**Hand-over after visit: packing-line operator, transfer stations**

The customer runs its own lines in two shifts and pays for every repair. It needs a guided pneumatic cylinder: an air cylinder whose moving end carries tooling and keeps it from turning. Its fitters want to reseal it on the bench with hand tools and stock parts.

- **Stroke:** 50 mm, horizontal. A fitter must be able to shorten the outward stroke without opening the cylinder.
- **Push:** 132 N at the tooling on 6 bar. The supply can reach 10 bar.
- **Load:** 111 N (11.3 kg) across the stroke, centred at the tooling face. At full stroke the face may sink 0.25 mm and turn 0.25 degrees either way.
- **Speed:** 500 mm/s empty and 100 mm/s fully loaded, with no outside shock absorber. Ten cycles a minute.
- **Room, retracted:** 185 mm long, 90 mm wide and 42 mm high, with everything that ships on it. At most 1.2 kg, as one fitter changes it overhead.
- **Surroundings:** indoors, dry, 5 to 50 °C, with paper dust. It must arrive with its air connections closed and its rating readable from above.

It must fit what they have:

- 1/8 NPT air fittings, reached from above, because other units stand close on both sides.
- Two T-slot magnetic switches, also from above. Their grooves are 5.5 mm wide at the mouth, 7 mm inside and 5 mm deep, under 1.5 mm lips.
- Tooling on four M5 screws, 60 mm across by 22 mm high, with two 4 mm dowels 26 mm apart.
- A base with four M5 screws from below, 44 mm along the stroke by 64 mm across, and two 4 mm dowels 64 mm apart, midway.

We expect 2,000 a year. To win the order, works cost should stay under 90 euros.

**Design reasoning**

**What the brief asks in forces**

- Push: 132 N useful on 6 bar, plus friction.
- Guides: the worst case is 111 N at the tooling face with the slide fully out.
- Pressure parts: 10 bar, or 1 MPa.
- Stopping: the loaded slide, 11.9 kg in all, brings 0.5 × 11.9 × 0.1² = 0.06 J. The empty slide, about 0.56 kg, brings 0.07 J at 500 mm/s.

**Fitting cylinder and guides under 42 mm**

1. **The bore is 20 mm.** It pushes with 314 mm² × 0.6 MPa = 188 N. A 16 mm bore gives 121 N and fails. A 25 mm bore would use 491 / 314 = 1.56 times the air, for push that isn't needed.

2. **The guides lie beside the cylinder, in one body.** Guides below it would need 22 + 16 mm for the mouths of the bores and three 2 mm walls, 44 mm in all. Side by side, the three axes lie 17 mm above the base and 26 mm apart.

3. **The body is a 6063-T6 extrusion.** Its section brings the switch grooves and the underside reliefs without milling, which the price needs at 2,000 a year. Less the three bores, the section is about 1,660 mm², so 87 mm weighs 0.39 kg before the smaller holes. In steel it would be 1.1 kg, nearly the whole allowance. Where air presses, the cylinder's own wall is thinnest below the 21 mm end steps, at 2.1 mm: 1 MPa × 10.5 / 2.1 = 5 MPa.

**Holding the tooling level at full reach**

4. **Two 12 mm hardened shafts run in four plain bushes.** The bush centres are 63.5 mm apart, and the extended face stands 75.5 mm ahead of the front pair. That pair carries 111 × 139 / 63.5 = 243 N. Each front bush sees 121 N on 12 × 15 mm, or 0.7 MPa. Ball bushings would run easier, but they cost more and this pressure doesn't call for them.

5. **Stiffness sets the shaft size.** Each shaft takes 55.5 N and bends 55.5 × 75.5² × 139 / (3 × 205,000 × 1,001) = 0.07 mm at the face. The 0.03 mm running play adds about 0.05 mm. Shafts of 10 mm would bend 0.15 mm and leave little for spread in the bushes' bores.

6. **An 8 mm steel plate ties rod and shafts together.** Aluminium would save about 80 g that the mass limit doesn't need, and steel gives stronger M5 threads for repeated tool changes. The shafts stand 2 mm deep in bored seats, which locate the plate. The rod stands in an 8.2 mm slot instead, so that it can follow its own bush before its screw is tightened. Under the sunk screw heads 1.9 mm of plate remains.

**Stopping without opening the cylinder**

7. **Clamp collars behind the body set the outward stroke.** Spacers inside the bore would be shorter, but each change would mean stripping the cylinder. The shafts stand 69.5 mm out of the rear, so the length is 10 + 87 + 69.5 = 166.5 mm. Urethane bumpers strike the rear face after 50 mm. The piston has 50.5 mm before its own bumper meets the head.

8. **A 2 mm urethane washer on the piston ends the return.** It gives 0.8 mm before metal meets metal. At 10 bar the air adds 236 N × 0.8 mm = 0.19 J to the slide's 0.07 J. I estimate that the washer takes 0.5 J, still to be tested.

**Sealing the ends and feeding a covered port**

9. **Spiral rings hold the head and the cap.** Bolted covers would add screws and tapped holes at both ends, against the price. The cap pushes outward with 346 mm² × 1 MPa = 346 N. The groove's 35 mm² shoulder sees 10 MPa.

10. **The piston is two equal turned halves on a 10 mm stainless rod.** They enclose the ring magnet for the switches, and a thin M5 nut clamps them. At 2 N m it pulls with about 2 / (0.2 × 0.005) = 2 kN, against 236 N of air load.

11. **The rear air way runs back past the piston.** The retracted piston lies under the rear port. A 3 mm gallery leads rearward, and a slanted 2 mm drilling enters behind the piston seal. Two pressed balls close the drillings' outer ends. At 500 mm/s air moves through 2 mm at 0.5 × 314 / 3.14 = 50 m/s.

**How each piece is made**

- Body: extruded, sawn, machined from four sides, honed to 20.03 mm and hard anodised to 20 H8. Cones lead the seals in.
- Tool plate: milled from S235 flat bar in two set-ups, blackened.
- Guide shafts: hardened shafting, turned at the ends, ground, chromed and baked.
- Piston rod: 303 stainless, turned, ground and chromed, with spigot and stud masked.
- Piston halves, head and cap: turned from 6061-T6 bar. All diameters that must run true to each other are cut in one chucking.
- Collars: turned from free-cutting steel, then drilled, tapped and slit in one set-up.
- Stop and piston bumpers: moulded in TPU.
- Port caps: moulded in LDPE.
- Label: die-cut from polyester film.

**Bought parts**

- ISO 3547 bushes: four 12 × 14 × 15 and one 10 × 12 × 7.
- Two piston cups, one rod seal with wiper, two shaft wipers and three O-rings, all nitrile.
- Two retaining rings, one ring magnet, two 4 mm balls, the screws and the piston nut.

The unit has no cables. The customer's two hoses enter from above, and its switches go into the top grooves.

**Order of assembly**

1. Press the balls, bushes and wipers into the body.
2. Grease the bore, cones and seals. Fit the cap with its O-ring, then its ring.
3. Build the piston on the rod, holding the rod by its flats. Slide it in from the front.
4. Fit the bush, rod seal and O-ring to the head. Ease it over the rod, then fit its ring.
5. Screw the shafts to the plate in a nest at the body's pitch. Slide them in and screw the rod to the plate.
6. Push on the bumpers and collars. Set both with one 50 mm gauge and clamp them.
7. Test motion and leakage, stick on the label and cap the ports.

To reseal, take off the tooling, collars, bumpers and rod screw, and draw the plate and shafts forward. Wind out the front ring and pull the rod with its head and piston. Prise out the shaft wipers, and take off the piston nut to reach the O-ring between the halves. For the last O-ring, wind out the rear ring and push the cap out from inside.

**Check against the brief**

- Stroke 50 mm, shortened from outside: met.
- Push 132 N: 188 N gross. At full reach the guides press with 375 N in all, so friction at 0.1 takes 37 N and leaves 19 N for the seals. To be tested.
- Supply to 10 bar: the wall and groove stresses above, 5 and 10 MPa, are low against a yield of about 170 MPa; leakage to be tested.
- Sinking 0.25 mm: 0.12 mm as sized, and about 0.21 mm if bush spread brings the play to 0.08 mm; to be tested with real bushes.
- Turning 0.25 degrees: 0.03 mm over 52 mm is 0.03 degrees, and I estimate 0.09 with bush spread. To be tested.
- Speeds and stops: to be tested, with throttles on the machine to set the speeds. Full load at full speed would bring 1.5 J and need an outside shock absorber.
- Ten cycles a minute: bush wear to be tested.
- Size: met, 166.5 × 80 × 38 mm with caps, in 185 × 90 × 42 mm.
- Mass 1.2 kg: met by estimate, about 1.0 kg.
- Air, switch, tooling and base interfaces: sizes met. Whether the magnet trips the customer's switches is to be tested.
- Ports closed: met.
- Rating readable from above: the label has its place on top; its print is still to be laid out.
- Temperature and dust: to be tested. Only the front of each guide has a wiper, so dust on the rear shaft ends can reach the rear bushes. The body must get wipers and their seats at the rear too.
- Bench repair: hand tools are enough. The seals are bought parts; that suppliers keep the small piston cups and the 7 mm long rod bush in stock is to be confirmed.
- Cost: not costed; parts and assembly must be priced at 2,000 a year against the 90 euros. The extrusion, plain bushes, retaining rings and shared piston half serve it.

Other trade-offs: there is no brake, so a vertical load would drop when the air is vented. The piston has no wear band; its lands stand 0.3 mm off the bore, and I estimate that play and run-out use up to 0.25 mm. That leaves 0.05 mm, so the tolerances must be added up before release. Unequal collars put the whole stop on one shaft, so every change of stroke needs both set to one gauge. Plate and collars can pinch fingers against the body; the machine must guard them.

design.py (build123d, millimetres) builds the pieces and their assembly, and ends with product, the parts list, where each made piece names the folder of its shop programs. Its other words: bodies: what moves as one, the first standing still; joins: how the copies of a body hold; joints: a tree, each at 0 in the pose drawn; loose: taken away before the rest moves; flexible: thin and springy; stops: copies that meet at the end of a range; cables: drawn only; order: each copy with the way it comes from, and how far; show: about six seconds of the product at work; stands: false if it is held, hung or bolted down; mounted: what a wall, door or bench holds; carries: the load of its use; yearly: how many are made in a year; spec: the ratings, loads, sizes and flows of such a product; drives: what moves each axis; tools: tool points with their payload.

FILE: design.py
"""Guided pneumatic cylinder: 20 mm bore, 50 mm stroke, plain bearings, top ports, adjustable extend stops. Drawn retracted."""
import math

from build123d import *


# ---- Rating
BORE, STROKE = 20, 50
WORKING_BAR, MOST_BAR = 6, 10
PISTON_AREA = math.pi * BORE**2 / 4
SIDE_LOAD = 111  # N across the plate
EDGE, BREAK = 0.3, 0.2  # lead-in, edge break
PRESS = 0.045  # bought bushes are so much larger than their H7 seats

# ---- Body: an extrusion along x, its front face at x = 0
BODY_L, BODY_W, BODY_H, BODY_R = 87, 74, 36, 0.7
AXIS_Z, SHAFT_Y = 17, 26
SIDES = (-SHAFT_Y, SHAFT_Y)
SLOT_Y, SLOT_MOUTH, SLOT_W, SLOT_DEPTH, SLOT_LIP, SLOT_R = 4.7, 5.5, 7, 5, 1.5, 0.3  # grooves for T-slot magnetic switches
KEEL_Z, KEEL_Y = 4.4, 5.5  # the faceted wall under the cylinder
RELIEF_Z, RELIEF_Y0, RELIEF_Y1, LEG_ANGLE, RELIEF_R = 11, 12.3, 16.5, 30, 1.5
GUIDE_BORE = 14  # H7 seat of ISO 3547 wrapped bushes
HONED_D = BORE + 0.03  # honed to Ra 0.2; 25 microns of hard anodising close it to 20 H8
SEAT_D, SEAT_DEPTH = 22, 3.7  # mouths of the cylinder: the O-rings pass them and the ring grooves unsqueezed
RING_AT, RING_GROOVE_D, RING_GROOVE_W = 2.1, 23, 1.1  # DIN 472 groove for a 22 mm bore
STEP_D, STEP_FRONT, STEP_REAR = 21, 11.4, 8.5  # the O-rings seal in these steps, and the feeds open into them, clear of the piston seals' lips
CONE_D, LEAD_ANGLE = 21.8, 20  # cones lead the O-rings into the steps and the piston seals into the bore; head and cap stop on the outer ones
LEAD_TAPER = 2 * math.tan(math.radians(LEAD_ANGLE))
BUSH_LEAD_ANGLE = 30
WIPER_D, WIPER_DEPTH = 16, 7.5  # the wipers lie behind the shafts' flats

# ---- Air ways
PORT_X, PORT_Y = (10, BODY_L - 19), -16
NPT_D, NPT_PITCH, NPT_TAPER, NPT_HAND_TIGHT = 10.242, 0.941, 1 / 16, 4.1  # 1/8-27 NPT to ASME B1.20.1, its gauge plane in the top face
NPT_DRILL, NPT_SINK, NPT_DEPTH, PORT_DEPTH = 8.75, 10.6, 10, 12  # the usual 11/32 inch tap drill; a short-projection tap leaves 7.2 of full thread
GALLERY_Y, GALLERY_Z, GALLERY_D = -15.5, 26, 3  # leads from the rear port back past the piston
PLUG_X, PLUG_Y = 77.4, -19.5
BALL_D, BALL_SEAT, BALL_SEAT_DEPTH, BALL_SINK = 4, 3.95, 4, 2
BALL_SPOT, BALL_SPOT_DEPTH = 5, 0.4
FEED_D, FEED_ANGLE, FEED_DEPTH = 2, 30, 22  # slanted drillings into the bore
FEED_Z, FEED_OFFSET = 34.3, 1.5  # the drill passes clear through the front port's mouth and the top ball's seat
FEED_RAKE = 3  # the rear feed leans back, to open behind the honed bore
FEEDS = [(start, (math.tan(math.radians(rake)), math.sin(math.radians(FEED_ANGLE)), -math.cos(math.radians(FEED_ANGLE))))
         for start, rake in (((PORT_X[0], PORT_Y - FEED_OFFSET, FEED_Z), 0), ((PLUG_X, PLUG_Y, FEED_Z), FEED_RAKE))]

# ---- Mounting holes
M5, M5_PITCH, M5_DRILL, M5_SINK = 5, 0.8, 4.2, 6.5
DOWEL_D, DOWEL_SINK, DOWEL_DEPTH = 4, 5.2, 6  # H7 for ISO 2338 pins
REAR_HOLES = [(y, z) for z in (30.5, 4.5) for y in (-26.4, 26.4)]
REAR_THREAD, REAR_DRILLED = 10, 13
REAR_DOWEL = (32.7, 27.2)
BLANK_D, BLANK_SINK, BLANK_DEPTH = 8.7, 11, 14  # a blind hole, as for an optional rear port
FOOT_Y, FOOT_PITCH, FOOT_THREAD, FOOT_DRILLED = 32, 44, 7.5, 9.5
FOOT_HOLES = [(BODY_L / 2 + s * FOOT_PITCH / 2, y) for s in (-1, 1) for y in (-FOOT_Y, FOOT_Y)]
FOOT_DOWELS = [(BODY_L / 2, y) for y in (-FOOT_Y, FOOT_Y)]

# ---- Tool plate
PLATE_W, PLATE_H, PLATE_T, PLATE_GAP, PLATE_R = 72, 32, 8, 2, 0.5
PILOT_DEPTH = 2  # the shafts stand in bored 12 H7 seats, which locate the plate and its dowel holes
ROD_SLOT_L, ROD_SLOT_PLAY = 14.5, 0.2  # a slot holds the rod by its flats against its screw, and lets it follow its own bush
M6_CLEAR, CBORE_D, M5_CLEAR, ROD_CBORE_D, CBORE_DEPTH = 6.6, 11, 5.5, 9.5, 4.1
TOOL_PITCH_W, TOOL_PITCH_H, TOOL_DOWEL_Y = 60, 22, 13  # M5 and dowel holes for the tooling
SCREW_L, SCREW_HEAD_D, SCREW_HEAD_H, SCREW_KEY = 12, 10, 4, 4  # DIN 7984 M6 into the shafts, 5 N m
ROD_SCREW_L, ROD_SCREW_HEAD_D, ROD_SCREW_HEAD_H, ROD_SCREW_KEY = 10, 8.5, 3.5, 3  # DIN 7984 M5 into the rod, 3.5 N m
PLATE_X = -PLATE_GAP - PLATE_T
ROD_X = -PLATE_GAP - PILOT_DEPTH  # where rod and shafts begin

# ---- Guide shafts and their bearings
SHAFT_D, SHAFT_L, SHAFT_CHAMFER = 12, 160.5, 0.6
RUN_FIT = 0.05  # off shafts and rod, before 0.01 of chrome a side
M6, M6_PITCH, M6_DRILL, END_THREAD, END_DRILLED = 6, 1, 5, 12, 15
FLAT_AT, FLAT_L, FLAT_DEPTH = PILOT_DEPTH + BREAK, 5, 1  # flats for a 10 mm spanner or jaws, behind the round end that stands in the plate
BUSH_L, BUSH_SINK = 15, 0.5  # a stepped mandrel presses them to depth
WIPER_H, WIPER_GRIP = 3, 0.3  # rubber-covered steel case, pressed in

# ---- Stops
COLLAR_D, COLLAR_W, COLLAR_CHAMFER = 28, 11, 0.7
COLLAR_SLIT, COLLAR_RELIEF = 0.8, 10.5  # the slit runs on into the far wall, to make a hinge
COLLAR_SCREW_AT, COLLAR_SEAT, COLLAR_CBORE = 10, 3.8, 7.6
M4, M4_PITCH, M4_DRILL, M4_CLEAR = 4, 0.7, 3.3, 4.5
COLLAR_SCREW_L, COLLAR_HEAD_D, COLLAR_HEAD_H, COLLAR_KEY = 10, 7, 4, 3  # ISO 4762 M4 12.9; at 4 N m a collar holds 1.8 kN
MARK_D, MARK_TOOL, MARK_DEPTH = 20.5, 1, 0.3  # a groove marks the collar's true face
STOP_T, STOP_RECESS_D, STOP_RECESS = 6.5, 18, 1
STOP_BORE = 11.6  # grips the shaft
STOP_X = BODY_L + STROKE

# ---- Head and cap
RING_BORE, RING_T, RING_GAP, RING_GAP_ANGLE = 19.2, 1, 1, 55  # the spiral ring's turns are drawn as one
FLANGE_D, FLANGE_RIM, FLANGE_T = STEP_D - 0.08, 0.4, 4.6  # a conical rim lies between the ring and the body's cone, with 0.2 of end play
FLANGE_AT = RING_AT + RING_T
FLANGE_END = FLANGE_AT + FLANGE_T
FLANGE_CONE = FLANGE_RIM + (CONE_D - FLANGE_D) / LEAD_TAPER
GLAND_D, GLAND_W, GLAND_LAND, ORING_BORE, ORING_CORD = 18.6, 2, 0.8, 18.5, 1.5  # 20% squeeze, 21.6 across before it
CAP_BOSS_D, CAP_BOSS_H, CAP_BOSS_CHAMFER = 12, 2.2, 0.5
CAP_POCKET_D, CAP_POCKET = 9.8, 4.2  # room for the piston nut; the stud stays 0.9 off its floor when the piston lands round it
HEAD_BOSS_D, HEAD_D = 17, 18  # the boss ends flush with the front face
HEAD_LIP_D, HEAD_LIP, HEAD_LAND_D, HEAD_LAND = 12, 1, 10.4, 0.8  # the seal lies behind the rod's flats
ROD_SEAL_D, ROD_SEAL_H, ROD_SEAL_GROOVE = 14, 3.2, 3.4
BEARING_D, BEARING_L = 12, 7  # H7 seat of an ISO 3547 wrapped bush, whose bore comes to size as it is pressed in
HEAD_L = HEAD_LIP + ROD_SEAL_GROOVE + HEAD_LAND + BEARING_L

# ---- Piston and rod
ROD_D, SPIGOT_D, SPIGOT_FIT = 10, 5, 0.03  # the spigot is no wider than its thread, which leaves the nut a full seat
ROD_FLAT_L, ROD_FLAT_RAMP = 3.5, 0.5  # the ramp lifts the rod seal over the flats' shoulder
ROD_FLATS = ROD_D - 2 * FLAT_DEPTH
PISTON_D, PISTON_RIM_D, PISTON_LAND, PISTON_RIM = 19.4, 19.2, 1, 1.2  # plate and rod bush keep the lands off the bore
CUP_D, CUP_H, CUP_GROOVE = 14, 2.3, 2.5
MAGNET_D, MAGNET_BORE, MAGNET_T, MAGNET_PLAY = 19, 12, 3, 0.2  # the halves close on each other, not on the magnet
NECK_D, NECK_L, LIP_D, LIP_L = 11.6, 0.7, 12.6, 0.5  # the bumper snaps over the lip; once it has given 0.8, the lip lands on the cap's flange
VEE, VEE_CORD = 1, 1  # crush groove of the O-ring between the halves
PAD_D, PAD_T, PAD_RECESS_D, PAD_VENT_W, PAD_VENT = 18, 2, 13.2, 1.5, 0.5  # piston bumpers
STUD_L, STUD_RELIEF_D, STUD_RELIEF, STUD_CHAMFER = 5, 3.8, 1.6, 0.6  # M5 end of the rod
NUT_KEY, NUT_H = 8, 2.5  # ISO 4035 M5, 2 N m with threadlocker
HUB_D, HUB_L = MAGNET_BORE - MAGNET_PLAY, (MAGNET_T + MAGNET_PLAY) / 2
CUP_AT = HUB_L + PISTON_LAND
PAD_AT = CUP_AT + CUP_GROOVE + PISTON_RIM
HALF_L = PAD_AT + NECK_L + LIP_L
PISTON_X = BODY_L - FLANGE_END - PAD_T - PAD_AT  # seam of the halves, with the rear bumper on the cap
ROD_SHOULDER = PISTON_X - HALF_L - ROD_X
ROD_SPIGOT_END = ROD_SHOULDER + 2 * HALF_L - STUD_RELIEF - 0.1
ROD_L = ROD_SPIGOT_END + STUD_L

# ---- Port caps and label
PCAP_D, PCAP_RIM, PCAP_TOP_D, PCAP_H, PCAP_STEP, PCAP_PIP = 15, 0.5, 8.4, 1.8, 0.15, 0.9
TAB_W, TAB_REACH, TAB_T, TAB_RIB_AT, TAB_RIB_L, TAB_RIB_W, TAB_RIB_H = 5.6, 11.6, 1.2, 9.6, 3.6, 0.6, 0.3
TAB_LIFT, TAB_ROOT_D = PCAP_RIM, 12.6  # the tab stands on the cap's rim, clear of the body
TAB_TIP_LIFT, TAB_RAMP = 1, 1.5  # a ramp under its tip lets a fingernail in
TAB_ANGLES = (250, 315)
PCAP_STEM_D, PCAP_STEM_L, PCAP_WALL, PCAP_ROOF, PCAP_DRAFT = NPT_DRILL, 5, 0.8, 1.1, 0.1  # the stem slips between the thread's crests
PCAP_BARB_D, PCAP_BARB_AT = NPT_DRILL + 0.3, 2.5  # its barb catches under one of them
LABEL_L, LABEL_W, LABEL_T, LABEL_R, LABEL_AT = 56.5, 19.5, 0.15, 1.5, (33.4, 23)

UP = (Align.CENTER, Align.CENTER, Align.MIN)
DOWN = (Align.CENTER, Align.CENTER, Align.MAX)


def half_section(outline):
    """A sketch beside the z axis, from (diameter, z) corners."""
    with BuildSketch(Plane.XZ) as sketch:
        Polygon(*[(d / 2, z) for d, z in outline], align=None)
    return sketch.sketch


def point_of(d):
    """Length of a 118 degree drill's point."""
    return d / 2 / math.tan(math.radians(59))


def drilled(d, depth, sink=0, thread=0, thread_depth=0):
    """A blind hole down from z = 0 with its drill point; a 90 degree countersink and a thread at its major diameter, if given."""
    wide = thread or d
    mouth = [(sink, 0), (wide, -(sink - wide) / 2)] if sink else [(wide, 0)]
    step = [(thread, -thread_depth), (d, -thread_depth)] if thread else []
    with BuildPart(mode=Mode.PRIVATE) as hole:
        revolve(half_section([(0, 0), *mouth, *step, (d, -depth), (0, -depth - point_of(d))]), Axis.Z)
    return hole.part


def pocket(d, depth, edge=EDGE):
    """A flat-bottomed hole down from z = 0, with its lead-in."""
    with BuildPart(mode=Mode.PRIVATE) as hole:
        revolve(half_section([(0, 0), (d + 2 * edge, 0), (d, -edge), (d, -depth), (0, -depth)]), Axis.Z)
    return hole.part


def pipe_port():
    """A taper pipe port down from z = 0, its thread at the major diameter."""
    sink = (NPT_SINK - NPT_D) / (2 - NPT_TAPER)
    with BuildPart(mode=Mode.PRIVATE) as port:
        revolve(half_section([(0, 0), (NPT_SINK, 0), *[(NPT_D - NPT_TAPER * z, -z) for z in (sink, NPT_DEPTH)], (NPT_DRILL, -NPT_DEPTH),
                              (NPT_DRILL, -PORT_DEPTH), (0, -PORT_DEPTH - point_of(NPT_DRILL))]), Axis.Z)
    return port.part


def closure_seat(step_depth):
    """The seat of head or cap down from z = 0: mouth, ring groove, cone, step, and the cone into the bore."""
    groove_end, step_at, bore_at = RING_AT + RING_GROOVE_W, SEAT_DEPTH + (CONE_D - STEP_D) / LEAD_TAPER, step_depth + (STEP_D - HONED_D) / LEAD_TAPER
    with BuildPart(mode=Mode.PRIVATE) as seat:
        revolve(half_section([(0, 0), (SEAT_D + 2 * BREAK, 0), (SEAT_D, -BREAK), (SEAT_D, -RING_AT), (RING_GROOVE_D, -RING_AT), (RING_GROOVE_D, -groove_end),
                              (SEAT_D, -groove_end), (SEAT_D, -SEAT_DEPTH), (CONE_D, -SEAT_DEPTH), (STEP_D, -step_at), (STEP_D, -step_depth),
                              (HONED_D, -bore_at), (0, -bore_at)]), Axis.Z)
    return seat.part


def body_corners():
    """The extrusion's outline as (y, z, radius)."""
    floor, lip = BODY_H - SLOT_DEPTH, BODY_H - SLOT_LIP
    leg_y = RELIEF_Y1 + RELIEF_Z * math.tan(math.radians(LEG_ANGLE))
    slot = [(SLOT_MOUTH / 2, BODY_H), (SLOT_MOUTH / 2, lip), (SLOT_W / 2, lip), (SLOT_W / 2, floor)]
    half = [(KEEL_Y, KEEL_Z, RELIEF_R), (RELIEF_Y0, RELIEF_Z, RELIEF_R), (RELIEF_Y1, RELIEF_Z, RELIEF_R), (leg_y, 0, BODY_R),
            (BODY_W / 2, 0, BODY_R), (BODY_W / 2, BODY_H, BODY_R),
            *[(SLOT_Y + w, z, SLOT_R) for w, z in slot], *[(SLOT_Y - w, z, SLOT_R) for w, z in reversed(slot)]]
    return half + [(-y, z, r) for y, z, r in reversed(half)]


def body_section():
    with BuildSketch(Plane.YZ) as section:
        Polygon(*[(y, z) for y, z, _ in body_corners()], align=None)
        for y, z, r in body_corners():
            fillet(section.vertices().sort_by_distance((y, z, 0))[0], r)
    return section.sketch


def make_body():
    front, rear = Plane((0, 0, 0), (0, -1, 0), (-1, 0, 0)), Plane.YZ.offset(BODY_L)
    top, under = Plane.XY.offset(BODY_H), Plane((0, 0, 0), (1, 0, 0), (0, 0, -1))
    with BuildPart() as envelope:  # the edges round both ends are broken
        Box(BODY_L, BODY_W, BODY_H, align=(Align.MIN, Align.CENTER, Align.MIN))
        chamfer(envelope.edges().filter_by(Plane.YZ), BREAK)
    with BuildPart() as body:
        extrude(body_section(), BODY_L, dir=(1, 0, 0))
        add(envelope.part, mode=Mode.INTERSECT)
        # cylinder and guide bores
        for end, step_depth in ((front, STEP_FRONT), (rear, STEP_REAR)):
            with Locations(end * Pos(0, AXIS_Z)):
                add(closure_seat(step_depth), mode=Mode.SUBTRACT)
        with Locations(rear * Pos(0, AXIS_Z)):
            Hole(HONED_D / 2)
        with Locations(*[rear * Pos(y, AXIS_Z) for y in SIDES]):
            CounterSinkHole(GUIDE_BORE / 2, GUIDE_BORE / 2 + EDGE, counter_sink_angle=90)
        with Locations(*[front * Pos(y, AXIS_Z) for y in SIDES]):
            add(pocket(WIPER_D, WIPER_DEPTH), mode=Mode.SUBTRACT)
            with Locations((0, 0, -WIPER_DEPTH)):
                CounterSinkHole(GUIDE_BORE / 2, GUIDE_BORE / 2 + EDGE, BUSH_L, 2 * BUSH_LEAD_ANGLE)
        # ports and air ways
        with Locations(*[top * Pos(x, PORT_Y) for x in PORT_X]):
            add(pipe_port(), mode=Mode.SUBTRACT)
        with Locations(rear * Pos(GALLERY_Y, GALLERY_Z)):
            add(drilled(GALLERY_D, BODY_L - PORT_X[1]), mode=Mode.SUBTRACT)
        with Locations(rear * Pos(GALLERY_Y, GALLERY_Z), top * Pos(PLUG_X, PLUG_Y)):
            add(drilled(BALL_SEAT, BALL_SEAT_DEPTH), mode=Mode.SUBTRACT)
            Cylinder(BALL_SPOT / 2, BALL_SPOT_DEPTH, align=DOWN, mode=Mode.SUBTRACT)
        with Locations(*[Plane(start, z_dir=-Vector(way)) for start, way in FEEDS]):
            add(drilled(FEED_D, FEED_DEPTH), mode=Mode.SUBTRACT)
        # mounting holes in the rear face and in the legs
        with Locations(*[rear * Pos(y, z) for y, z in REAR_HOLES]):
            add(drilled(M5_DRILL, REAR_DRILLED, M5_SINK, M5, REAR_THREAD), mode=Mode.SUBTRACT)
        with Locations(rear * Pos(-GALLERY_Y, GALLERY_Z)):
            add(drilled(BLANK_D, BLANK_DEPTH, BLANK_SINK), mode=Mode.SUBTRACT)
        with Locations(*[under * Pos(x, y) for x, y in FOOT_HOLES]):
            add(drilled(M5_DRILL, FOOT_DRILLED, M5 + 2 * EDGE, M5, FOOT_THREAD), mode=Mode.SUBTRACT)
        with Locations(rear * Pos(*REAR_DOWEL), *[under * Pos(x, y) for x, y in FOOT_DOWELS]):
            add(drilled(DOWEL_D, DOWEL_DEPTH, DOWEL_SINK), mode=Mode.SUBTRACT)
    return body.part


def make_tool_plate():
    """Working face on z = 0, the long side along y."""
    face, back = Plane((0, 0, 0), (1, 0, 0), (0, 0, -1)), Plane.XY.offset(PLATE_T)
    with BuildPart() as plate:
        with BuildSketch():
            RectangleRounded(PLATE_H, PLATE_W, PLATE_R)
        extrude(amount=PLATE_T)
        chamfer(plate.edges().filter_by(Plane.XY), EDGE)
        for places, clear, counterbore in ((SIDES, M6_CLEAR, CBORE_D), ((0,), M5_CLEAR, ROD_CBORE_D)):
            with Locations(*[face * Pos(0, y) for y in places]):
                Hole(clear / 2)
                add(pocket(counterbore, CBORE_DEPTH), mode=Mode.SUBTRACT)
        with Locations(*[back * Pos(0, y) for y in SIDES]):
            add(pocket(SHAFT_D, PILOT_DEPTH), mode=Mode.SUBTRACT)
        with BuildSketch(back):
            SlotOverall(ROD_SLOT_L, ROD_FLATS + ROD_SLOT_PLAY)
        extrude(amount=-PILOT_DEPTH, mode=Mode.SUBTRACT)
        chamfer(plate.edges(Select.LAST).group_by(Axis.Z)[-1], EDGE)
        for side in (face, back):
            with Locations(side):
                with GridLocations(TOOL_PITCH_H, TOOL_PITCH_W, 2, 2):
                    CounterSinkHole(M5 / 2, M5 / 2 + EDGE, counter_sink_angle=90)
                with GridLocations(0, 2 * TOOL_DOWEL_Y, 1, 2):
                    CounterSinkHole(DOWEL_D / 2, DOWEL_D / 2 + EDGE, counter_sink_angle=90)
    return plate.part


def spanner_flats(d, start, length, ramp=0):
    """What two flats take off a rod, from start behind its front end."""
    flat, outside, end = d / 2 - FLAT_DEPTH, d / 2 + 1, start + length
    shoulder = [(d / 2 - ramp, end), (outside, end + ramp + 1)] if ramp else [(outside, end)]
    with BuildPart(mode=Mode.PRIVATE) as flats:
        with BuildSketch(Plane.YZ):
            Polygon((outside, start), *reversed(shoulder), (flat, end), (flat, start), align=None)
            mirror(about=Plane.YZ)
        extrude(amount=d, both=True)
    return flats.part


def make_guide_shaft():
    with BuildPart() as shaft:
        Cylinder((SHAFT_D - RUN_FIT) / 2, SHAFT_L, align=UP)
        chamfer(shaft.edges().filter_by(GeomType.CIRCLE).sort_by(Axis.Z)[-1], SHAFT_CHAMFER)
        chamfer(shaft.edges().filter_by(GeomType.CIRCLE).sort_by(Axis.Z)[0], EDGE)
        add(drilled(M6_DRILL, END_DRILLED, M6 + 2 * EDGE, M6, END_THREAD), rotation=(180, 0, 0), mode=Mode.SUBTRACT)
        add(spanner_flats(SHAFT_D, FLAT_AT, FLAT_L), mode=Mode.SUBTRACT)
    return shaft.part


def make_piston_rod():
    rod, spigot = ROD_D - RUN_FIT, SPIGOT_D - SPIGOT_FIT
    with BuildPart() as part:
        revolve(half_section([(0, 0), (rod - 2 * EDGE, 0), (rod, EDGE), (rod, ROD_SHOULDER), (spigot, ROD_SHOULDER),
                              (spigot, ROD_SPIGOT_END - EDGE), (spigot - 2 * EDGE, ROD_SPIGOT_END), (STUD_RELIEF_D, ROD_SPIGOT_END),
                              (STUD_RELIEF_D, ROD_SPIGOT_END + STUD_RELIEF), (M5, ROD_SPIGOT_END + STUD_RELIEF),
                              (M5, ROD_L - STUD_CHAMFER), (M5 - 2 * STUD_CHAMFER, ROD_L), (0, ROD_L)]), Axis.Z)
        add(drilled(M5_DRILL, END_DRILLED, M5 + 2 * EDGE, M5, END_THREAD), rotation=(180, 0, 0), mode=Mode.SUBTRACT)
        add(spanner_flats(ROD_D, 0, ROD_FLAT_L, ROD_FLAT_RAMP), mode=Mode.SUBTRACT)
    return part.part


def make_piston_half():
    """The seam between the halves is z = 0."""
    lip_at = PAD_AT + NECK_L
    with BuildPart() as half:
        revolve(half_section([(SPIGOT_D + 2 * VEE, 0), (HUB_D - 2 * EDGE, 0), (HUB_D, EDGE), (HUB_D, HUB_L),  # hub of the magnet
                              (PISTON_D - 2 * EDGE, HUB_L), (PISTON_D, HUB_L + EDGE), (PISTON_D, CUP_AT),
                              (CUP_D, CUP_AT), (CUP_D, CUP_AT + CUP_GROOVE), (PISTON_RIM_D, CUP_AT + CUP_GROOVE),  # seal groove
                              (PISTON_RIM_D, PAD_AT - EDGE), (PISTON_RIM_D - 2 * EDGE, PAD_AT),
                              (NECK_D, PAD_AT), (NECK_D, lip_at), (LIP_D, lip_at), (LIP_D, HALF_L - EDGE), (LIP_D - 2 * EDGE, HALF_L),  # bumper's neck and lip
                              (SPIGOT_D + 2 * BREAK, HALF_L), (SPIGOT_D, HALF_L - BREAK), (SPIGOT_D, VEE)]), Axis.Z)
    return half.part


def flange_outline(z):
    """Rim of head and cap from the retaining ring at z inward: cone, O-ring groove and pilot land."""
    land = z + FLANGE_T - GLAND_LAND
    return [(CONE_D, z), (CONE_D, z + FLANGE_RIM), (FLANGE_D, z + FLANGE_CONE), (FLANGE_D, land - GLAND_W), (GLAND_D, land - GLAND_W), (GLAND_D, land),
            (FLANGE_D, land), (FLANGE_D, z + FLANGE_T - EDGE), (FLANGE_D - 2 * EDGE, z + FLANGE_T)]


def make_front_head():
    """Outer face on z = 0. Air from the front port flows round the inner spigot."""
    seal_end, seat = HEAD_LIP + ROD_SEAL_GROOVE, HEAD_L - BEARING_L
    with BuildPart() as head:
        revolve(half_section([(HEAD_LIP_D + 2 * EDGE, 0), (HEAD_BOSS_D - 2 * EDGE, 0), (HEAD_BOSS_D, EDGE), (HEAD_BOSS_D, FLANGE_AT), *flange_outline(FLANGE_AT),
                              (HEAD_D, FLANGE_END), (HEAD_D, HEAD_L - EDGE), (HEAD_D - 2 * EDGE, HEAD_L),
                              (BEARING_D + 2 * EDGE, HEAD_L), (BEARING_D, HEAD_L - EDGE), (BEARING_D, seat), (HEAD_LAND_D, seat),  # bearing seat
                              (HEAD_LAND_D, seal_end), (ROD_SEAL_D, seal_end), (ROD_SEAL_D, HEAD_LIP), (HEAD_LIP_D, HEAD_LIP), (HEAD_LIP_D, EDGE)]), Axis.Z)  # seal groove
    return head.part


def make_rear_cap():
    """Outer face on z = 0."""
    inner = CAP_BOSS_H + FLANGE_T
    with BuildPart() as cap:
        revolve(half_section([(0, 0), (CAP_BOSS_D - 2 * CAP_BOSS_CHAMFER, 0), (CAP_BOSS_D, CAP_BOSS_CHAMFER), (CAP_BOSS_D, CAP_BOSS_H),
                              *flange_outline(CAP_BOSS_H), (0, inner)]), Axis.Z)
        with Locations((0, 0, inner)):
            add(pocket(CAP_POCKET_D, CAP_POCKET, BREAK), mode=Mode.SUBTRACT)
    return cap.part


def make_stop_collar():
    """Centred on its origin; the slit opens toward +x, and the screw goes in from +y."""
    with BuildPart() as collar:
        Cylinder(COLLAR_D / 2, COLLAR_W)
        chamfer(collar.edges().filter_by(GeomType.CIRCLE), COLLAR_CHAMFER)
        Hole(SHAFT_D / 2)
        chamfer(collar.edges().filter_by(GeomType.CIRCLE).sort_by(SortBy.RADIUS)[:2], EDGE)
        with Locations((0, 0, COLLAR_W / 2 + MARK_TOOL / 2 - MARK_DEPTH)):
            Torus(MARK_D / 2, MARK_TOOL / 2, mode=Mode.SUBTRACT)
        with Locations(Plane((COLLAR_SCREW_AT, 0, 0), z_dir=(0, 1, 0))):
            Hole(M4 / 2)
            Cylinder(M4_CLEAR / 2, COLLAR_D, align=UP, mode=Mode.SUBTRACT)
            with Locations((0, 0, COLLAR_SEAT)):
                Cylinder(COLLAR_CBORE / 2, COLLAR_D, align=UP, mode=Mode.SUBTRACT)
        with Locations((-COLLAR_RELIEF, 0, 0)):
            Box(COLLAR_D, COLLAR_SLIT, COLLAR_W, align=(Align.MIN, Align.CENTER, Align.CENTER), mode=Mode.SUBTRACT)
    return collar.part


def make_stop_bumper():
    """Striking face on z = 0; its recess keeps it off the bushing."""
    with BuildPart() as bumper:
        Cylinder(COLLAR_D / 2, STOP_T, align=UP)
        with Locations(Rot(180, 0, 0)):
            CounterBoreHole(STOP_BORE / 2, STOP_RECESS_D / 2, STOP_RECESS)
        chamfer(bumper.edges().filter_by(GeomType.CIRCLE).group_by(SortBy.RADIUS)[0].sort_by(Axis.Z)[0], EDGE)
    return bumper.part


def make_piston_bumper():
    """Three vents in the striking face let the air under it."""
    with BuildPart() as pad:
        Cylinder(PAD_D / 2, PAD_T, align=UP)
        with Locations((0, 0, PAD_T)):
            CounterBoreHole(NECK_D / 2, PAD_RECESS_D / 2, PAD_T - NECK_L)
            with PolarLocations(PAD_D / 2, 3, start_angle=60):
                Box(PAD_D / 2, PAD_VENT_W, PAD_VENT, align=DOWN, mode=Mode.SUBTRACT)
    return pad.part


def make_port_cap():
    """Shipping cap; it bears on z = 0, and its pull tab points along +x."""
    roof, tip, hollow = PCAP_H - PCAP_ROOF, PCAP_STEM_D - 2 * PCAP_DRAFT, PCAP_STEM_D - 2 * PCAP_WALL
    with BuildPart() as cap:
        revolve(half_section([(0, PCAP_H + PCAP_STEP), (PCAP_PIP - PCAP_STEP, PCAP_H + PCAP_STEP), (PCAP_PIP, PCAP_H), (PCAP_TOP_D - PCAP_STEP, PCAP_H),
                              (PCAP_TOP_D, PCAP_H - PCAP_STEP), (PCAP_D, PCAP_RIM), (PCAP_D, 0), (PCAP_STEM_D, 0),
                              (PCAP_STEM_D - PCAP_DRAFT, EDGE - PCAP_BARB_AT), (PCAP_BARB_D, -PCAP_BARB_AT), (PCAP_STEM_D - PCAP_DRAFT, -PCAP_BARB_AT - 2 * EDGE),
                              (tip, 2 * EDGE - PCAP_STEM_L), (tip - 2 * EDGE, -PCAP_STEM_L), (hollow, -PCAP_STEM_L), (hollow - 2 * PCAP_DRAFT, roof), (0, roof)]), Axis.Z)
        circles = cap.edges().filter_by(GeomType.CIRCLE)
        fillet([circles.filter_by_position(Axis.Z, z - 0.01, z + 0.01).sort_by(SortBy.RADIUS)[0] for z in (0, roof)], EDGE)
        with BuildSketch(Plane.XY.offset(TAB_LIFT)):
            with Locations((TAB_REACH - TAB_W, 0)):
                SlotOverall(2 * TAB_W, TAB_W)
            Circle(TAB_ROOT_D / 2, mode=Mode.SUBTRACT)
        extrude(amount=TAB_T)
        revolve(half_section([(2 * (TAB_REACH - TAB_RAMP), TAB_LIFT), (2 * (TAB_REACH + TAB_RAMP), 2 * TAB_TIP_LIFT - TAB_LIFT), (2 * (TAB_REACH + TAB_RAMP), TAB_LIFT)]),
                Axis.Z, mode=Mode.SUBTRACT)
        with Locations((TAB_RIB_AT, 0, TAB_LIFT + TAB_T)):
            Box(TAB_RIB_W, TAB_RIB_L, TAB_RIB_H, align=UP)
    return cap.part


def make_label():
    with BuildPart() as label:
        with BuildSketch():
            RectangleRounded(LABEL_L, LABEL_W, LABEL_R)
        extrude(amount=LABEL_T)
    return label.part


# ---- Bought parts. Rubber is drawn free, so its lips stand a little into what they seal on.
def sleeve(outside, bore, length, edge=0):
    with BuildPart() as part:
        Cylinder(outside / 2, length, align=UP)
        if edge:
            chamfer(part.edges().filter_by(GeomType.CIRCLE), edge)
        Hole(bore / 2)
    return part.part


def o_ring(bore, cord):
    with BuildPart() as ring:
        Torus((bore + cord) / 2, cord / 2)
    return ring.part


def cup_lips(bore, outside, heel, height):
    """Outline of a U-cup's two lips, from the outer heel round to the inner one."""
    middle, flare = (bore + outside) / 2, 0.4
    return [(outside - 0.3, heel), (outside + flare, height - 0.2), (outside - 0.8, height), (middle + 0.5, heel + 0.4),
            (middle - 0.5, heel + 0.4), (bore + 0.8, height), (bore - flare, height - 0.2), (bore + 0.3, heel)]


def make_piston_seal():
    with BuildPart() as seal:
        revolve(half_section([(CUP_D + 0.3, 0), (BORE - 0.3, 0), *cup_lips(CUP_D, BORE, 0.7, CUP_H)]), Axis.Z)
    return seal.part


def make_rod_seal():
    """The wiper lip looks toward -z, the cup toward the pressure."""
    with BuildPart() as seal:
        revolve(half_section([(ROD_D + 0.3, 0.9), (ROD_D - 0.3, 0), (ROD_D + 0.8, 0), (HEAD_LIP_D - 0.4, 0.6), (HEAD_LIP_D, 0), (ROD_SEAL_D - 0.3, 0),
                              *cup_lips(ROD_D, ROD_SEAL_D, 1.5, ROD_SEAL_H)]), Axis.Z)
    return seal.part


def make_shaft_wiper():
    with BuildPart() as wiper:
        revolve(half_section([(SHAFT_D - 0.3, 0), (SHAFT_D + 0.8, 0), (SHAFT_D + 2, 1), (WIPER_D + WIPER_GRIP, 1), (WIPER_D + WIPER_GRIP, WIPER_H - EDGE),
                              (WIPER_D - 2 * EDGE, WIPER_H), (SHAFT_D + 0.6, WIPER_H), (SHAFT_D + 0.6, 1.4)]), Axis.Z)
    return wiper.part


def make_retaining_ring():
    with BuildPart() as ring:
        add(sleeve(RING_GROOVE_D, RING_BORE, RING_T))
        with Locations((RING_GROOVE_D / 2, 0, 0)):
            Box(RING_GROOVE_D / 2, RING_GAP, RING_T, align=UP, mode=Mode.SUBTRACT)
    return ring.part


def socket_screw(d, length, head_d, head_h, key):
    with BuildPart() as screw:
        Cylinder(head_d / 2, head_h, align=UP)
        chamfer(screw.edges().filter_by(GeomType.CIRCLE).sort_by(Axis.Z)[-1], head_h / 10)
        Cylinder(d / 2, length, align=DOWN)
        chamfer(screw.edges().filter_by(GeomType.CIRCLE).sort_by(Axis.Z)[0], d / 10)
        with BuildSketch(Plane.XY.offset(head_h)):
            RegularPolygon(key / 2, 6, major_radius=False)
        extrude(amount=-0.55 * head_h, mode=Mode.SUBTRACT)
    return screw.part


def make_piston_nut():
    with BuildPart() as nut:
        with BuildSketch():
            RegularPolygon(NUT_KEY / 2, 6, major_radius=False)
            Circle(M5 / 2, mode=Mode.SUBTRACT)
        extrude(amount=NUT_H)
    return nut.part


def make_ball():
    with BuildPart() as ball:
        Sphere(BALL_D / 2)
    return ball.part


def rearward(x, y=0):
    """On a bore's axis, with the piece's z toward the collars."""
    return Location((x, y, AXIS_Z), (0, 90, 0))


def forward(x, y=0):
    """On a bore's axis, with the piece's z toward the plate."""
    return Location((x, y, AXIS_Z), (0, -90, 0))


COLLAR_X = STOP_X + STOP_T + COLLAR_W / 2

if __name__ == "__main__":
    shaft, half, pad, cup = make_guide_shaft(), make_piston_half(), make_piston_bumper(), make_piston_seal()
    collar, stop, port_cap = make_stop_collar(), make_stop_bumper(), make_port_cap()
    bushing, wiper, ring, ball = sleeve(GUIDE_BORE + PRESS, SHAFT_D, BUSH_L, EDGE), make_shaft_wiper(), make_retaining_ring(), make_ball()
    closure_o_ring = o_ring(ORING_BORE, ORING_CORD)
    plate_screw = socket_screw(M6, SCREW_L, SCREW_HEAD_D, SCREW_HEAD_H, SCREW_KEY)
    rod_screw = socket_screw(M5, ROD_SCREW_L, ROD_SCREW_HEAD_D, ROD_SCREW_HEAD_H, ROD_SCREW_KEY)
    collar_screw = socket_screw(M4, COLLAR_SCREW_L, COLLAR_HEAD_D, COLLAR_HEAD_H, COLLAR_KEY)
    gland = FLANGE_END - GLAND_LAND - GLAND_W / 2
    # both slits look inward and both screws up, so the collars stand back to front
    collar_places = [Plane((COLLAR_X, y, AXIS_Z), (0, -y, 0), (-y, 0, 0)).location for y in SIDES]
    assembly = Compound(children=[
        Location((0, 0, 0)) * make_body(),  # Body-1
        Location((PLUG_X, PLUG_Y, BODY_H - BALL_SINK)) * ball,  # Passage ball-1
        Location((BODY_L - BALL_SINK, GALLERY_Y, GALLERY_Z)) * ball,  # Passage ball-2
        *[rearward(x, y) * bushing for x in (WIPER_DEPTH + BUSH_SINK, BODY_L - BUSH_SINK - BUSH_L) for y in SIDES],  # Guide bushing
        *[rearward(WIPER_DEPTH - WIPER_H, y) * wiper for y in SIDES],  # Shaft wiper
        rearward(0) * make_front_head(),  # Front head-1
        rearward(HEAD_L - BEARING_L) * sleeve(BEARING_D + PRESS, ROD_D, BEARING_L, EDGE),  # Rod bearing-1
        rearward(HEAD_LIP) * make_rod_seal(),  # Rod seal-1
        forward(BODY_L - FLANGE_AT + CAP_BOSS_H) * make_rear_cap(),  # Rear cap-1
        *[rearward(x) * closure_o_ring for x in (gland, BODY_L - gland)],  # Closure O-ring
        forward(FLANGE_AT) * ring,  # Retaining ring-1
        rearward(BODY_L - FLANGE_AT) * Rot(0, 0, RING_GAP_ANGLE) * ring,  # Retaining ring-2
        rearward(ROD_X) * make_piston_rod(),  # Piston rod-1
        *[way(PISTON_X) * half for way in (forward, rearward)],  # Piston half
        *[way(PISTON_X) * Pos(0, 0, CUP_AT) * cup for way in (forward, rearward)],  # Piston seal
        *[way(PISTON_X) * Pos(0, 0, PAD_AT) * pad for way in (forward, rearward)],  # Piston bumper
        rearward(PISTON_X - HUB_L) * sleeve(MAGNET_D, MAGNET_BORE, MAGNET_T),  # Magnet ring-1
        rearward(PISTON_X) * o_ring(SPIGOT_D, VEE_CORD),  # Piston O-ring-1
        rearward(PISTON_X + HALF_L) * make_piston_nut(),  # Piston nut-1
        rearward(PLATE_X) * make_tool_plate(),  # Tool plate-1
        *[rearward(ROD_X, y) * shaft for y in SIDES],  # Guide shaft
        *[forward(PLATE_X + CBORE_DEPTH, y) * plate_screw for y in SIDES],  # Plate screw
        forward(PLATE_X + CBORE_DEPTH) * rod_screw,  # Rod screw-1
        *[rearward(STOP_X, y) * stop for y in SIDES],  # Stop bumper
        *[place * collar for place in collar_places],  # Stop collar
        *[place * Location((COLLAR_SCREW_AT, COLLAR_SEAT, 0), (-90, 0, 0)) * collar_screw for place in collar_places],  # Collar screw
        *[Location((x, PORT_Y, BODY_H), (0, 0, angle)) * port_cap for x, angle in zip(PORT_X, TAB_ANGLES)],  # Port cap
        Location((*LABEL_AT, BODY_H)) * make_label(),  # Label-1
    ])


def copies(name, count=2):
    return [f"{name}-{n + 1}" for n in range(count)]


def put(names, way, travel):
    return {"put": [names] if isinstance(names, str) else names, "from": way, "travel": travel}


FRONT, REAR, TOP = [-1, 0, 0], [1, 0, 0], [0, 0, 1]
END_TAP = {"male": False, "d": M6, "pitch": M6_PITCH, "from": [0, 0, 0], "to": [0, 0, END_THREAD]}

product = {
    "name": "Guided pneumatic cylinder, 20 mm bore, 50 mm stroke",
    "yearly": 2000,
    "pieces": {
        "Body": {"folder": "body", "material": "aluminium 6063-T6", "finish": "anodised aluminium"},
        "Tool plate": {"folder": "tool_plate", "material": "mild steel S235", "finish": "blackened steel"},
        "Guide shaft": {"folder": "guide_shaft", "material": "hardened shaft steel", "finish": "chrome", "threads": [END_TAP]},
        "Piston rod": {"folder": "piston_rod", "material": "stainless steel 303", "finish": "chrome",
                       "threads": [{**END_TAP, "d": M5, "pitch": M5_PITCH},
                                   {"male": True, "d": M5, "pitch": M5_PITCH, "from": [0, 0, ROD_SPIGOT_END + STUD_RELIEF], "to": [0, 0, ROD_L]}]},
        "Piston half": {"folder": "piston_half", "material": "aluminium 6061-T6", "finish": "aluminium"},
        "Front head": {"folder": "front_head", "material": "aluminium 6061-T6", "finish": "black anodised"},
        "Rear cap": {"folder": "rear_cap", "material": "aluminium 6061-T6", "finish": "black anodised"},
        "Stop collar": {"folder": "stop_collar", "material": "free-cutting steel 11SMnPb30", "finish": "blackened steel"},
        "Stop bumper": {"folder": "stop_bumper", "material": "TPU", "finish": "black rubber"},
        "Piston bumper": {"folder": "piston_bumper", "material": "TPU", "finish": "#c8962d plastic"},
        "Port cap": {"folder": "port_cap", "material": "LDPE", "finish": "black plastic"},
        "Label": {"folder": "label", "material": "PET", "finish": "white plastic"},
        "Guide bushing": {"bought": "wrapped PTFE composite plain bush 12 x 14 x 15, ISO 3547", "material": "steel", "finish": "#26241f plastic", "grams": 4},
        "Rod bearing": {"bought": "wrapped PTFE composite plain bush 10 x 12 x 7, ISO 3547", "material": "steel", "finish": "#26241f plastic", "grams": 1.7},
        "Retaining ring": {"bought": "internal spiral retaining ring (circlip) for a 22 mm bore", "material": "stainless spring steel 301", "finish": "stainless steel", "flexible": True, "grams": 1},
        "Piston seal": {"bought": "pneumatic U-cup piston lip seal 20 x 14 x 2.3, NBR, 10 bar", "material": "rubber NBR", "finish": "black rubber", "grams": 0.3},
        "Rod seal": {"bought": "pneumatic rod lip seal with wiper 10 x 14 x 3.2, NBR, 10 bar", "material": "rubber NBR", "finish": "black rubber", "grams": 0.2},
        "Shaft wiper": {"bought": "shaft wiper ring G 12 x 16 x 3, NBR on a steel case", "material": "rubber NBR", "finish": "black rubber", "grams": 0.6},
        "Closure O-ring": {"bought": "ORING 18.5x1.5", "material": "rubber NBR"},
        "Piston O-ring": {"bought": "ORING 5x1", "material": "rubber NBR"},
        "Magnet ring": {"bought": "nitrile-bonded NdFeB ring magnet 19 x 12 x 3, axially magnetised", "material": "bonded NdFeB", "finish": "#4a3b35 plastic", "grams": 2.6},
        "Passage ball": {"bought": "BALL 4", "finish": "blackened steel"},
        "Plate screw": {"bought": "low-head socket cap screw DIN 7984 M6x12 with locking patch", "material": "steel", "finish": "zinc steel", "grams": 4.8,
                        "threads": [{"male": True, "d": M6, "pitch": M6_PITCH, "from": [0, 0, 0], "to": [0, 0, -SCREW_L]}]},
        "Rod screw": {"bought": "low-head socket cap screw DIN 7984 M5x10 with locking patch", "material": "steel", "finish": "zinc steel", "grams": 2.7,
                      "threads": [{"male": True, "d": M5, "pitch": M5_PITCH, "from": [0, 0, 0], "to": [0, 0, -ROD_SCREW_L]}]},
        "Collar screw": {"bought": "ISO4762 M4x10", "finish": "steel"},
        "Piston nut": {"bought": "ISO4035 M5"},
    },
    "bodies": {
        "body": ["Body-1"],
        "slide": ["Tool plate-1", "Piston rod-1", "Magnet ring-1", "Piston O-ring-1", "Piston nut-1", "Rod screw-1",
                  *[c for name in ("Plate screw", "Guide shaft", "Piston half", "Piston seal", "Piston bumper", "Stop bumper", "Stop collar", "Collar screw") for c in copies(name)]],
        "front port cap": ["Port cap-1"],
        "rear port cap": ["Port cap-2"],
    },
    "joins": [
        *[[c, "Body-1", "press"] for c in copies("Guide bushing", 4) + copies("Shaft wiper") + copies("Passage ball")],
        *[[c, "Body-1", "snap"] for c in copies("Retaining ring")],
        ["Rod bearing-1", "Front head-1", "press"],
        ["Label-1", "Body-1", "glue"],
        ["Piston nut-1", "Piston rod-1", "glue"],  # threadlocker
        *[[a, b, "snap"] for a, b in zip(copies("Piston bumper"), copies("Piston half"))],
        *[[a, b, "press"] for a, b in zip(copies("Stop bumper"), copies("Guide shaft"))],
        # loosened, collars and bumpers slide forward to set any shorter stroke; they are listed clamped at the full one
        *[[a, b, "clamp"] for a, b in zip(copies("Stop collar"), copies("Guide shaft"))],
    ],
    "joints": [
        {"name": "stroke", "type": "slide", "on": "body", "moves": "slide", "at": [PLATE_X, 0, AXIS_Z], "axis": FRONT, "range": [0, STROKE]},
        *[{"name": f"pull {end} cap", "type": "slide", "on": "body", "moves": f"{end} port cap", "at": [x, PORT_Y, BODY_H], "axis": TOP, "range": [0, 12], "loose": True}
          for end, x in zip(("front", "rear"), PORT_X)],
    ],
    "stops": [{"joint": "stroke", "at": 0, "between": ["Piston bumper-2", "Rear cap-1"]},
              *[{"joint": "stroke", "at": STROKE, "between": [c, "Body-1"]} for c in copies("Stop bumper")]],
    # Supply: filtered air, 1.2 to 10 bar, dry or oiled (the cylinder is greased for life), from the machine's 5/2 valve.
    # The rear port extends; the front port retracts.
    # Throttles, the emergency vent and a guard over the pinch points at plate and collars belong to the machine too.
    "cables": [],
    # These are the push at 6 and 10 bar and the speed unloaded; it pulls with 141 and 236 N, and stops the full payload from 100 mm/s
    "drives": [{"joint": "stroke", "by": ["Body-1", "Piston half-2"], "rated": round(PISTON_AREA * WORKING_BAR / 10), "peak": round(PISTON_AREA * MOST_BAR / 10), "speed": 500, "brake": False}],
    "tools": [{"on": "Tool plate-1", "at": [PLATE_X, 0, AXIS_Z], "payload_kg": round(SIDE_LOAD / 9.81, 1)}],
    "carries": [{"on": ["Tool plate-1"], "newtons": SIDE_LOAD}],
    "stands": False,
    "mounted": ["Body-1"],
    "order": [
        {"put": ["Body-1"]},
        put("Passage ball-1", TOP, 10),
        put("Passage ball-2", REAR, 10),
        put(["Guide bushing-1", "Guide bushing-2"], FRONT, 25),
        put(["Guide bushing-3", "Guide bushing-4"], REAR, 25),
        put(copies("Shaft wiper"), FRONT, 10),
        # 1 g of lithium grease NLGI 2 goes on bore, cones, rod and all seals, and fills the room between the piston seals
        {"group": "cap", "steps": [{"put": ["Rear cap-1"]}, put("Closure O-ring-2", FRONT, 10)]},
        put("@cap", REAR, 15),
        put("Retaining ring-2", REAR, 10),
        {"group": "front half", "steps": [{"put": ["Piston half-1"]}, put("Piston seal-1", FRONT, 10), put("Piston bumper-1", FRONT, 10)]},
        {"group": "rear half", "steps": [{"put": ["Piston half-2"]}, put("Piston seal-2", REAR, 10), put("Piston bumper-2", REAR, 10)]},
        {"group": "piston", "steps": [{"put": ["Piston rod-1"]}, put("@front half", REAR, 30), put("Piston O-ring-1", REAR, 20), put("Magnet ring-1", REAR, 20),
                                      put("@rear half", REAR, 20), put("Piston nut-1", REAR, 10)]},
        put("@piston", FRONT, 95),
        {"group": "head", "steps": [{"put": ["Front head-1"]}, put("Rod bearing-1", REAR, 12), put("Rod seal-1", FRONT, 10), put("Closure O-ring-1", REAR, 12)]},
        put("@head", FRONT, 20),
        put("Retaining ring-1", FRONT, 12),
        # the shafts stand in a nest at the body's pitch, gripped by their flats, while their screws are tightened
        {"group": "guide", "steps": [{"put": ["Tool plate-1"]}, put(copies("Guide shaft"), REAR, 10), put(copies("Plate screw"), FRONT, 20)]},
        put("@guide", FRONT, 165),  # the rod stands retracted, its flats upright to meet the slot
        put("Rod screw-1", FRONT, 20),
        put(copies("Stop bumper"), REAR, 25),
        put(copies("Stop collar"), REAR, 20),
        put(copies("Collar screw"), TOP, 20),
        put("Label-1", TOP, 10),
        put(copies("Port cap"), TOP, 12),
    ],
    "show": [
        {"move": {"pull front cap": 12, "pull rear cap": 12}, "seconds": 0.7},
        {"move": {"stroke": STROKE}, "seconds": 1.3},
        {"move": {"stroke": 0}, "seconds": 1.3},
        {"move": {"stroke": STROKE}, "seconds": 0.8},
        {"move": {"stroke": 0}, "seconds": 0.8},
        {"move": {"pull front cap": 0, "pull rear cap": 0}, "seconds": 0.7},
    ],
    "spec": {
        "size": [167, 80, None],
        "grams": 1000,
        "mates": [["Body-1", "1/8 NPT"], ["Body-1", "M5"], ["Tool plate-1", "M5"]],
        "work": [{"drive": "stroke", "by": "fluid", "out": "stroke", "travel": STROKE, "newtons": 132, "rated": round(PISTON_AREA * WORKING_BAR / 10)}],
        "loads": [{"in": "Body-1", "bar": MOST_BAR}, {"on": "Tool plate-1", "newtons": SIDE_LOAD, "way": [0, 0, -1], "at": [PLATE_X, 0, AXIS_Z]}],
        "flows": [
            {"of": "air", "bar": MOST_BAR, "in": [PORT_X[1], PORT_Y, BODY_H - NPT_DEPTH], "out": [BODY_L - FLANGE_END - 1, 0, AXIS_Z + 9.7], "bore": 1.5},
            {"of": "air", "bar": MOST_BAR, "in": [PORT_X[0], PORT_Y, BODY_H - NPT_DEPTH], "out": [BODY_L / 2, 0, AXIS_Z + 7.5], "bore": 1.5},
        ],
    },
}
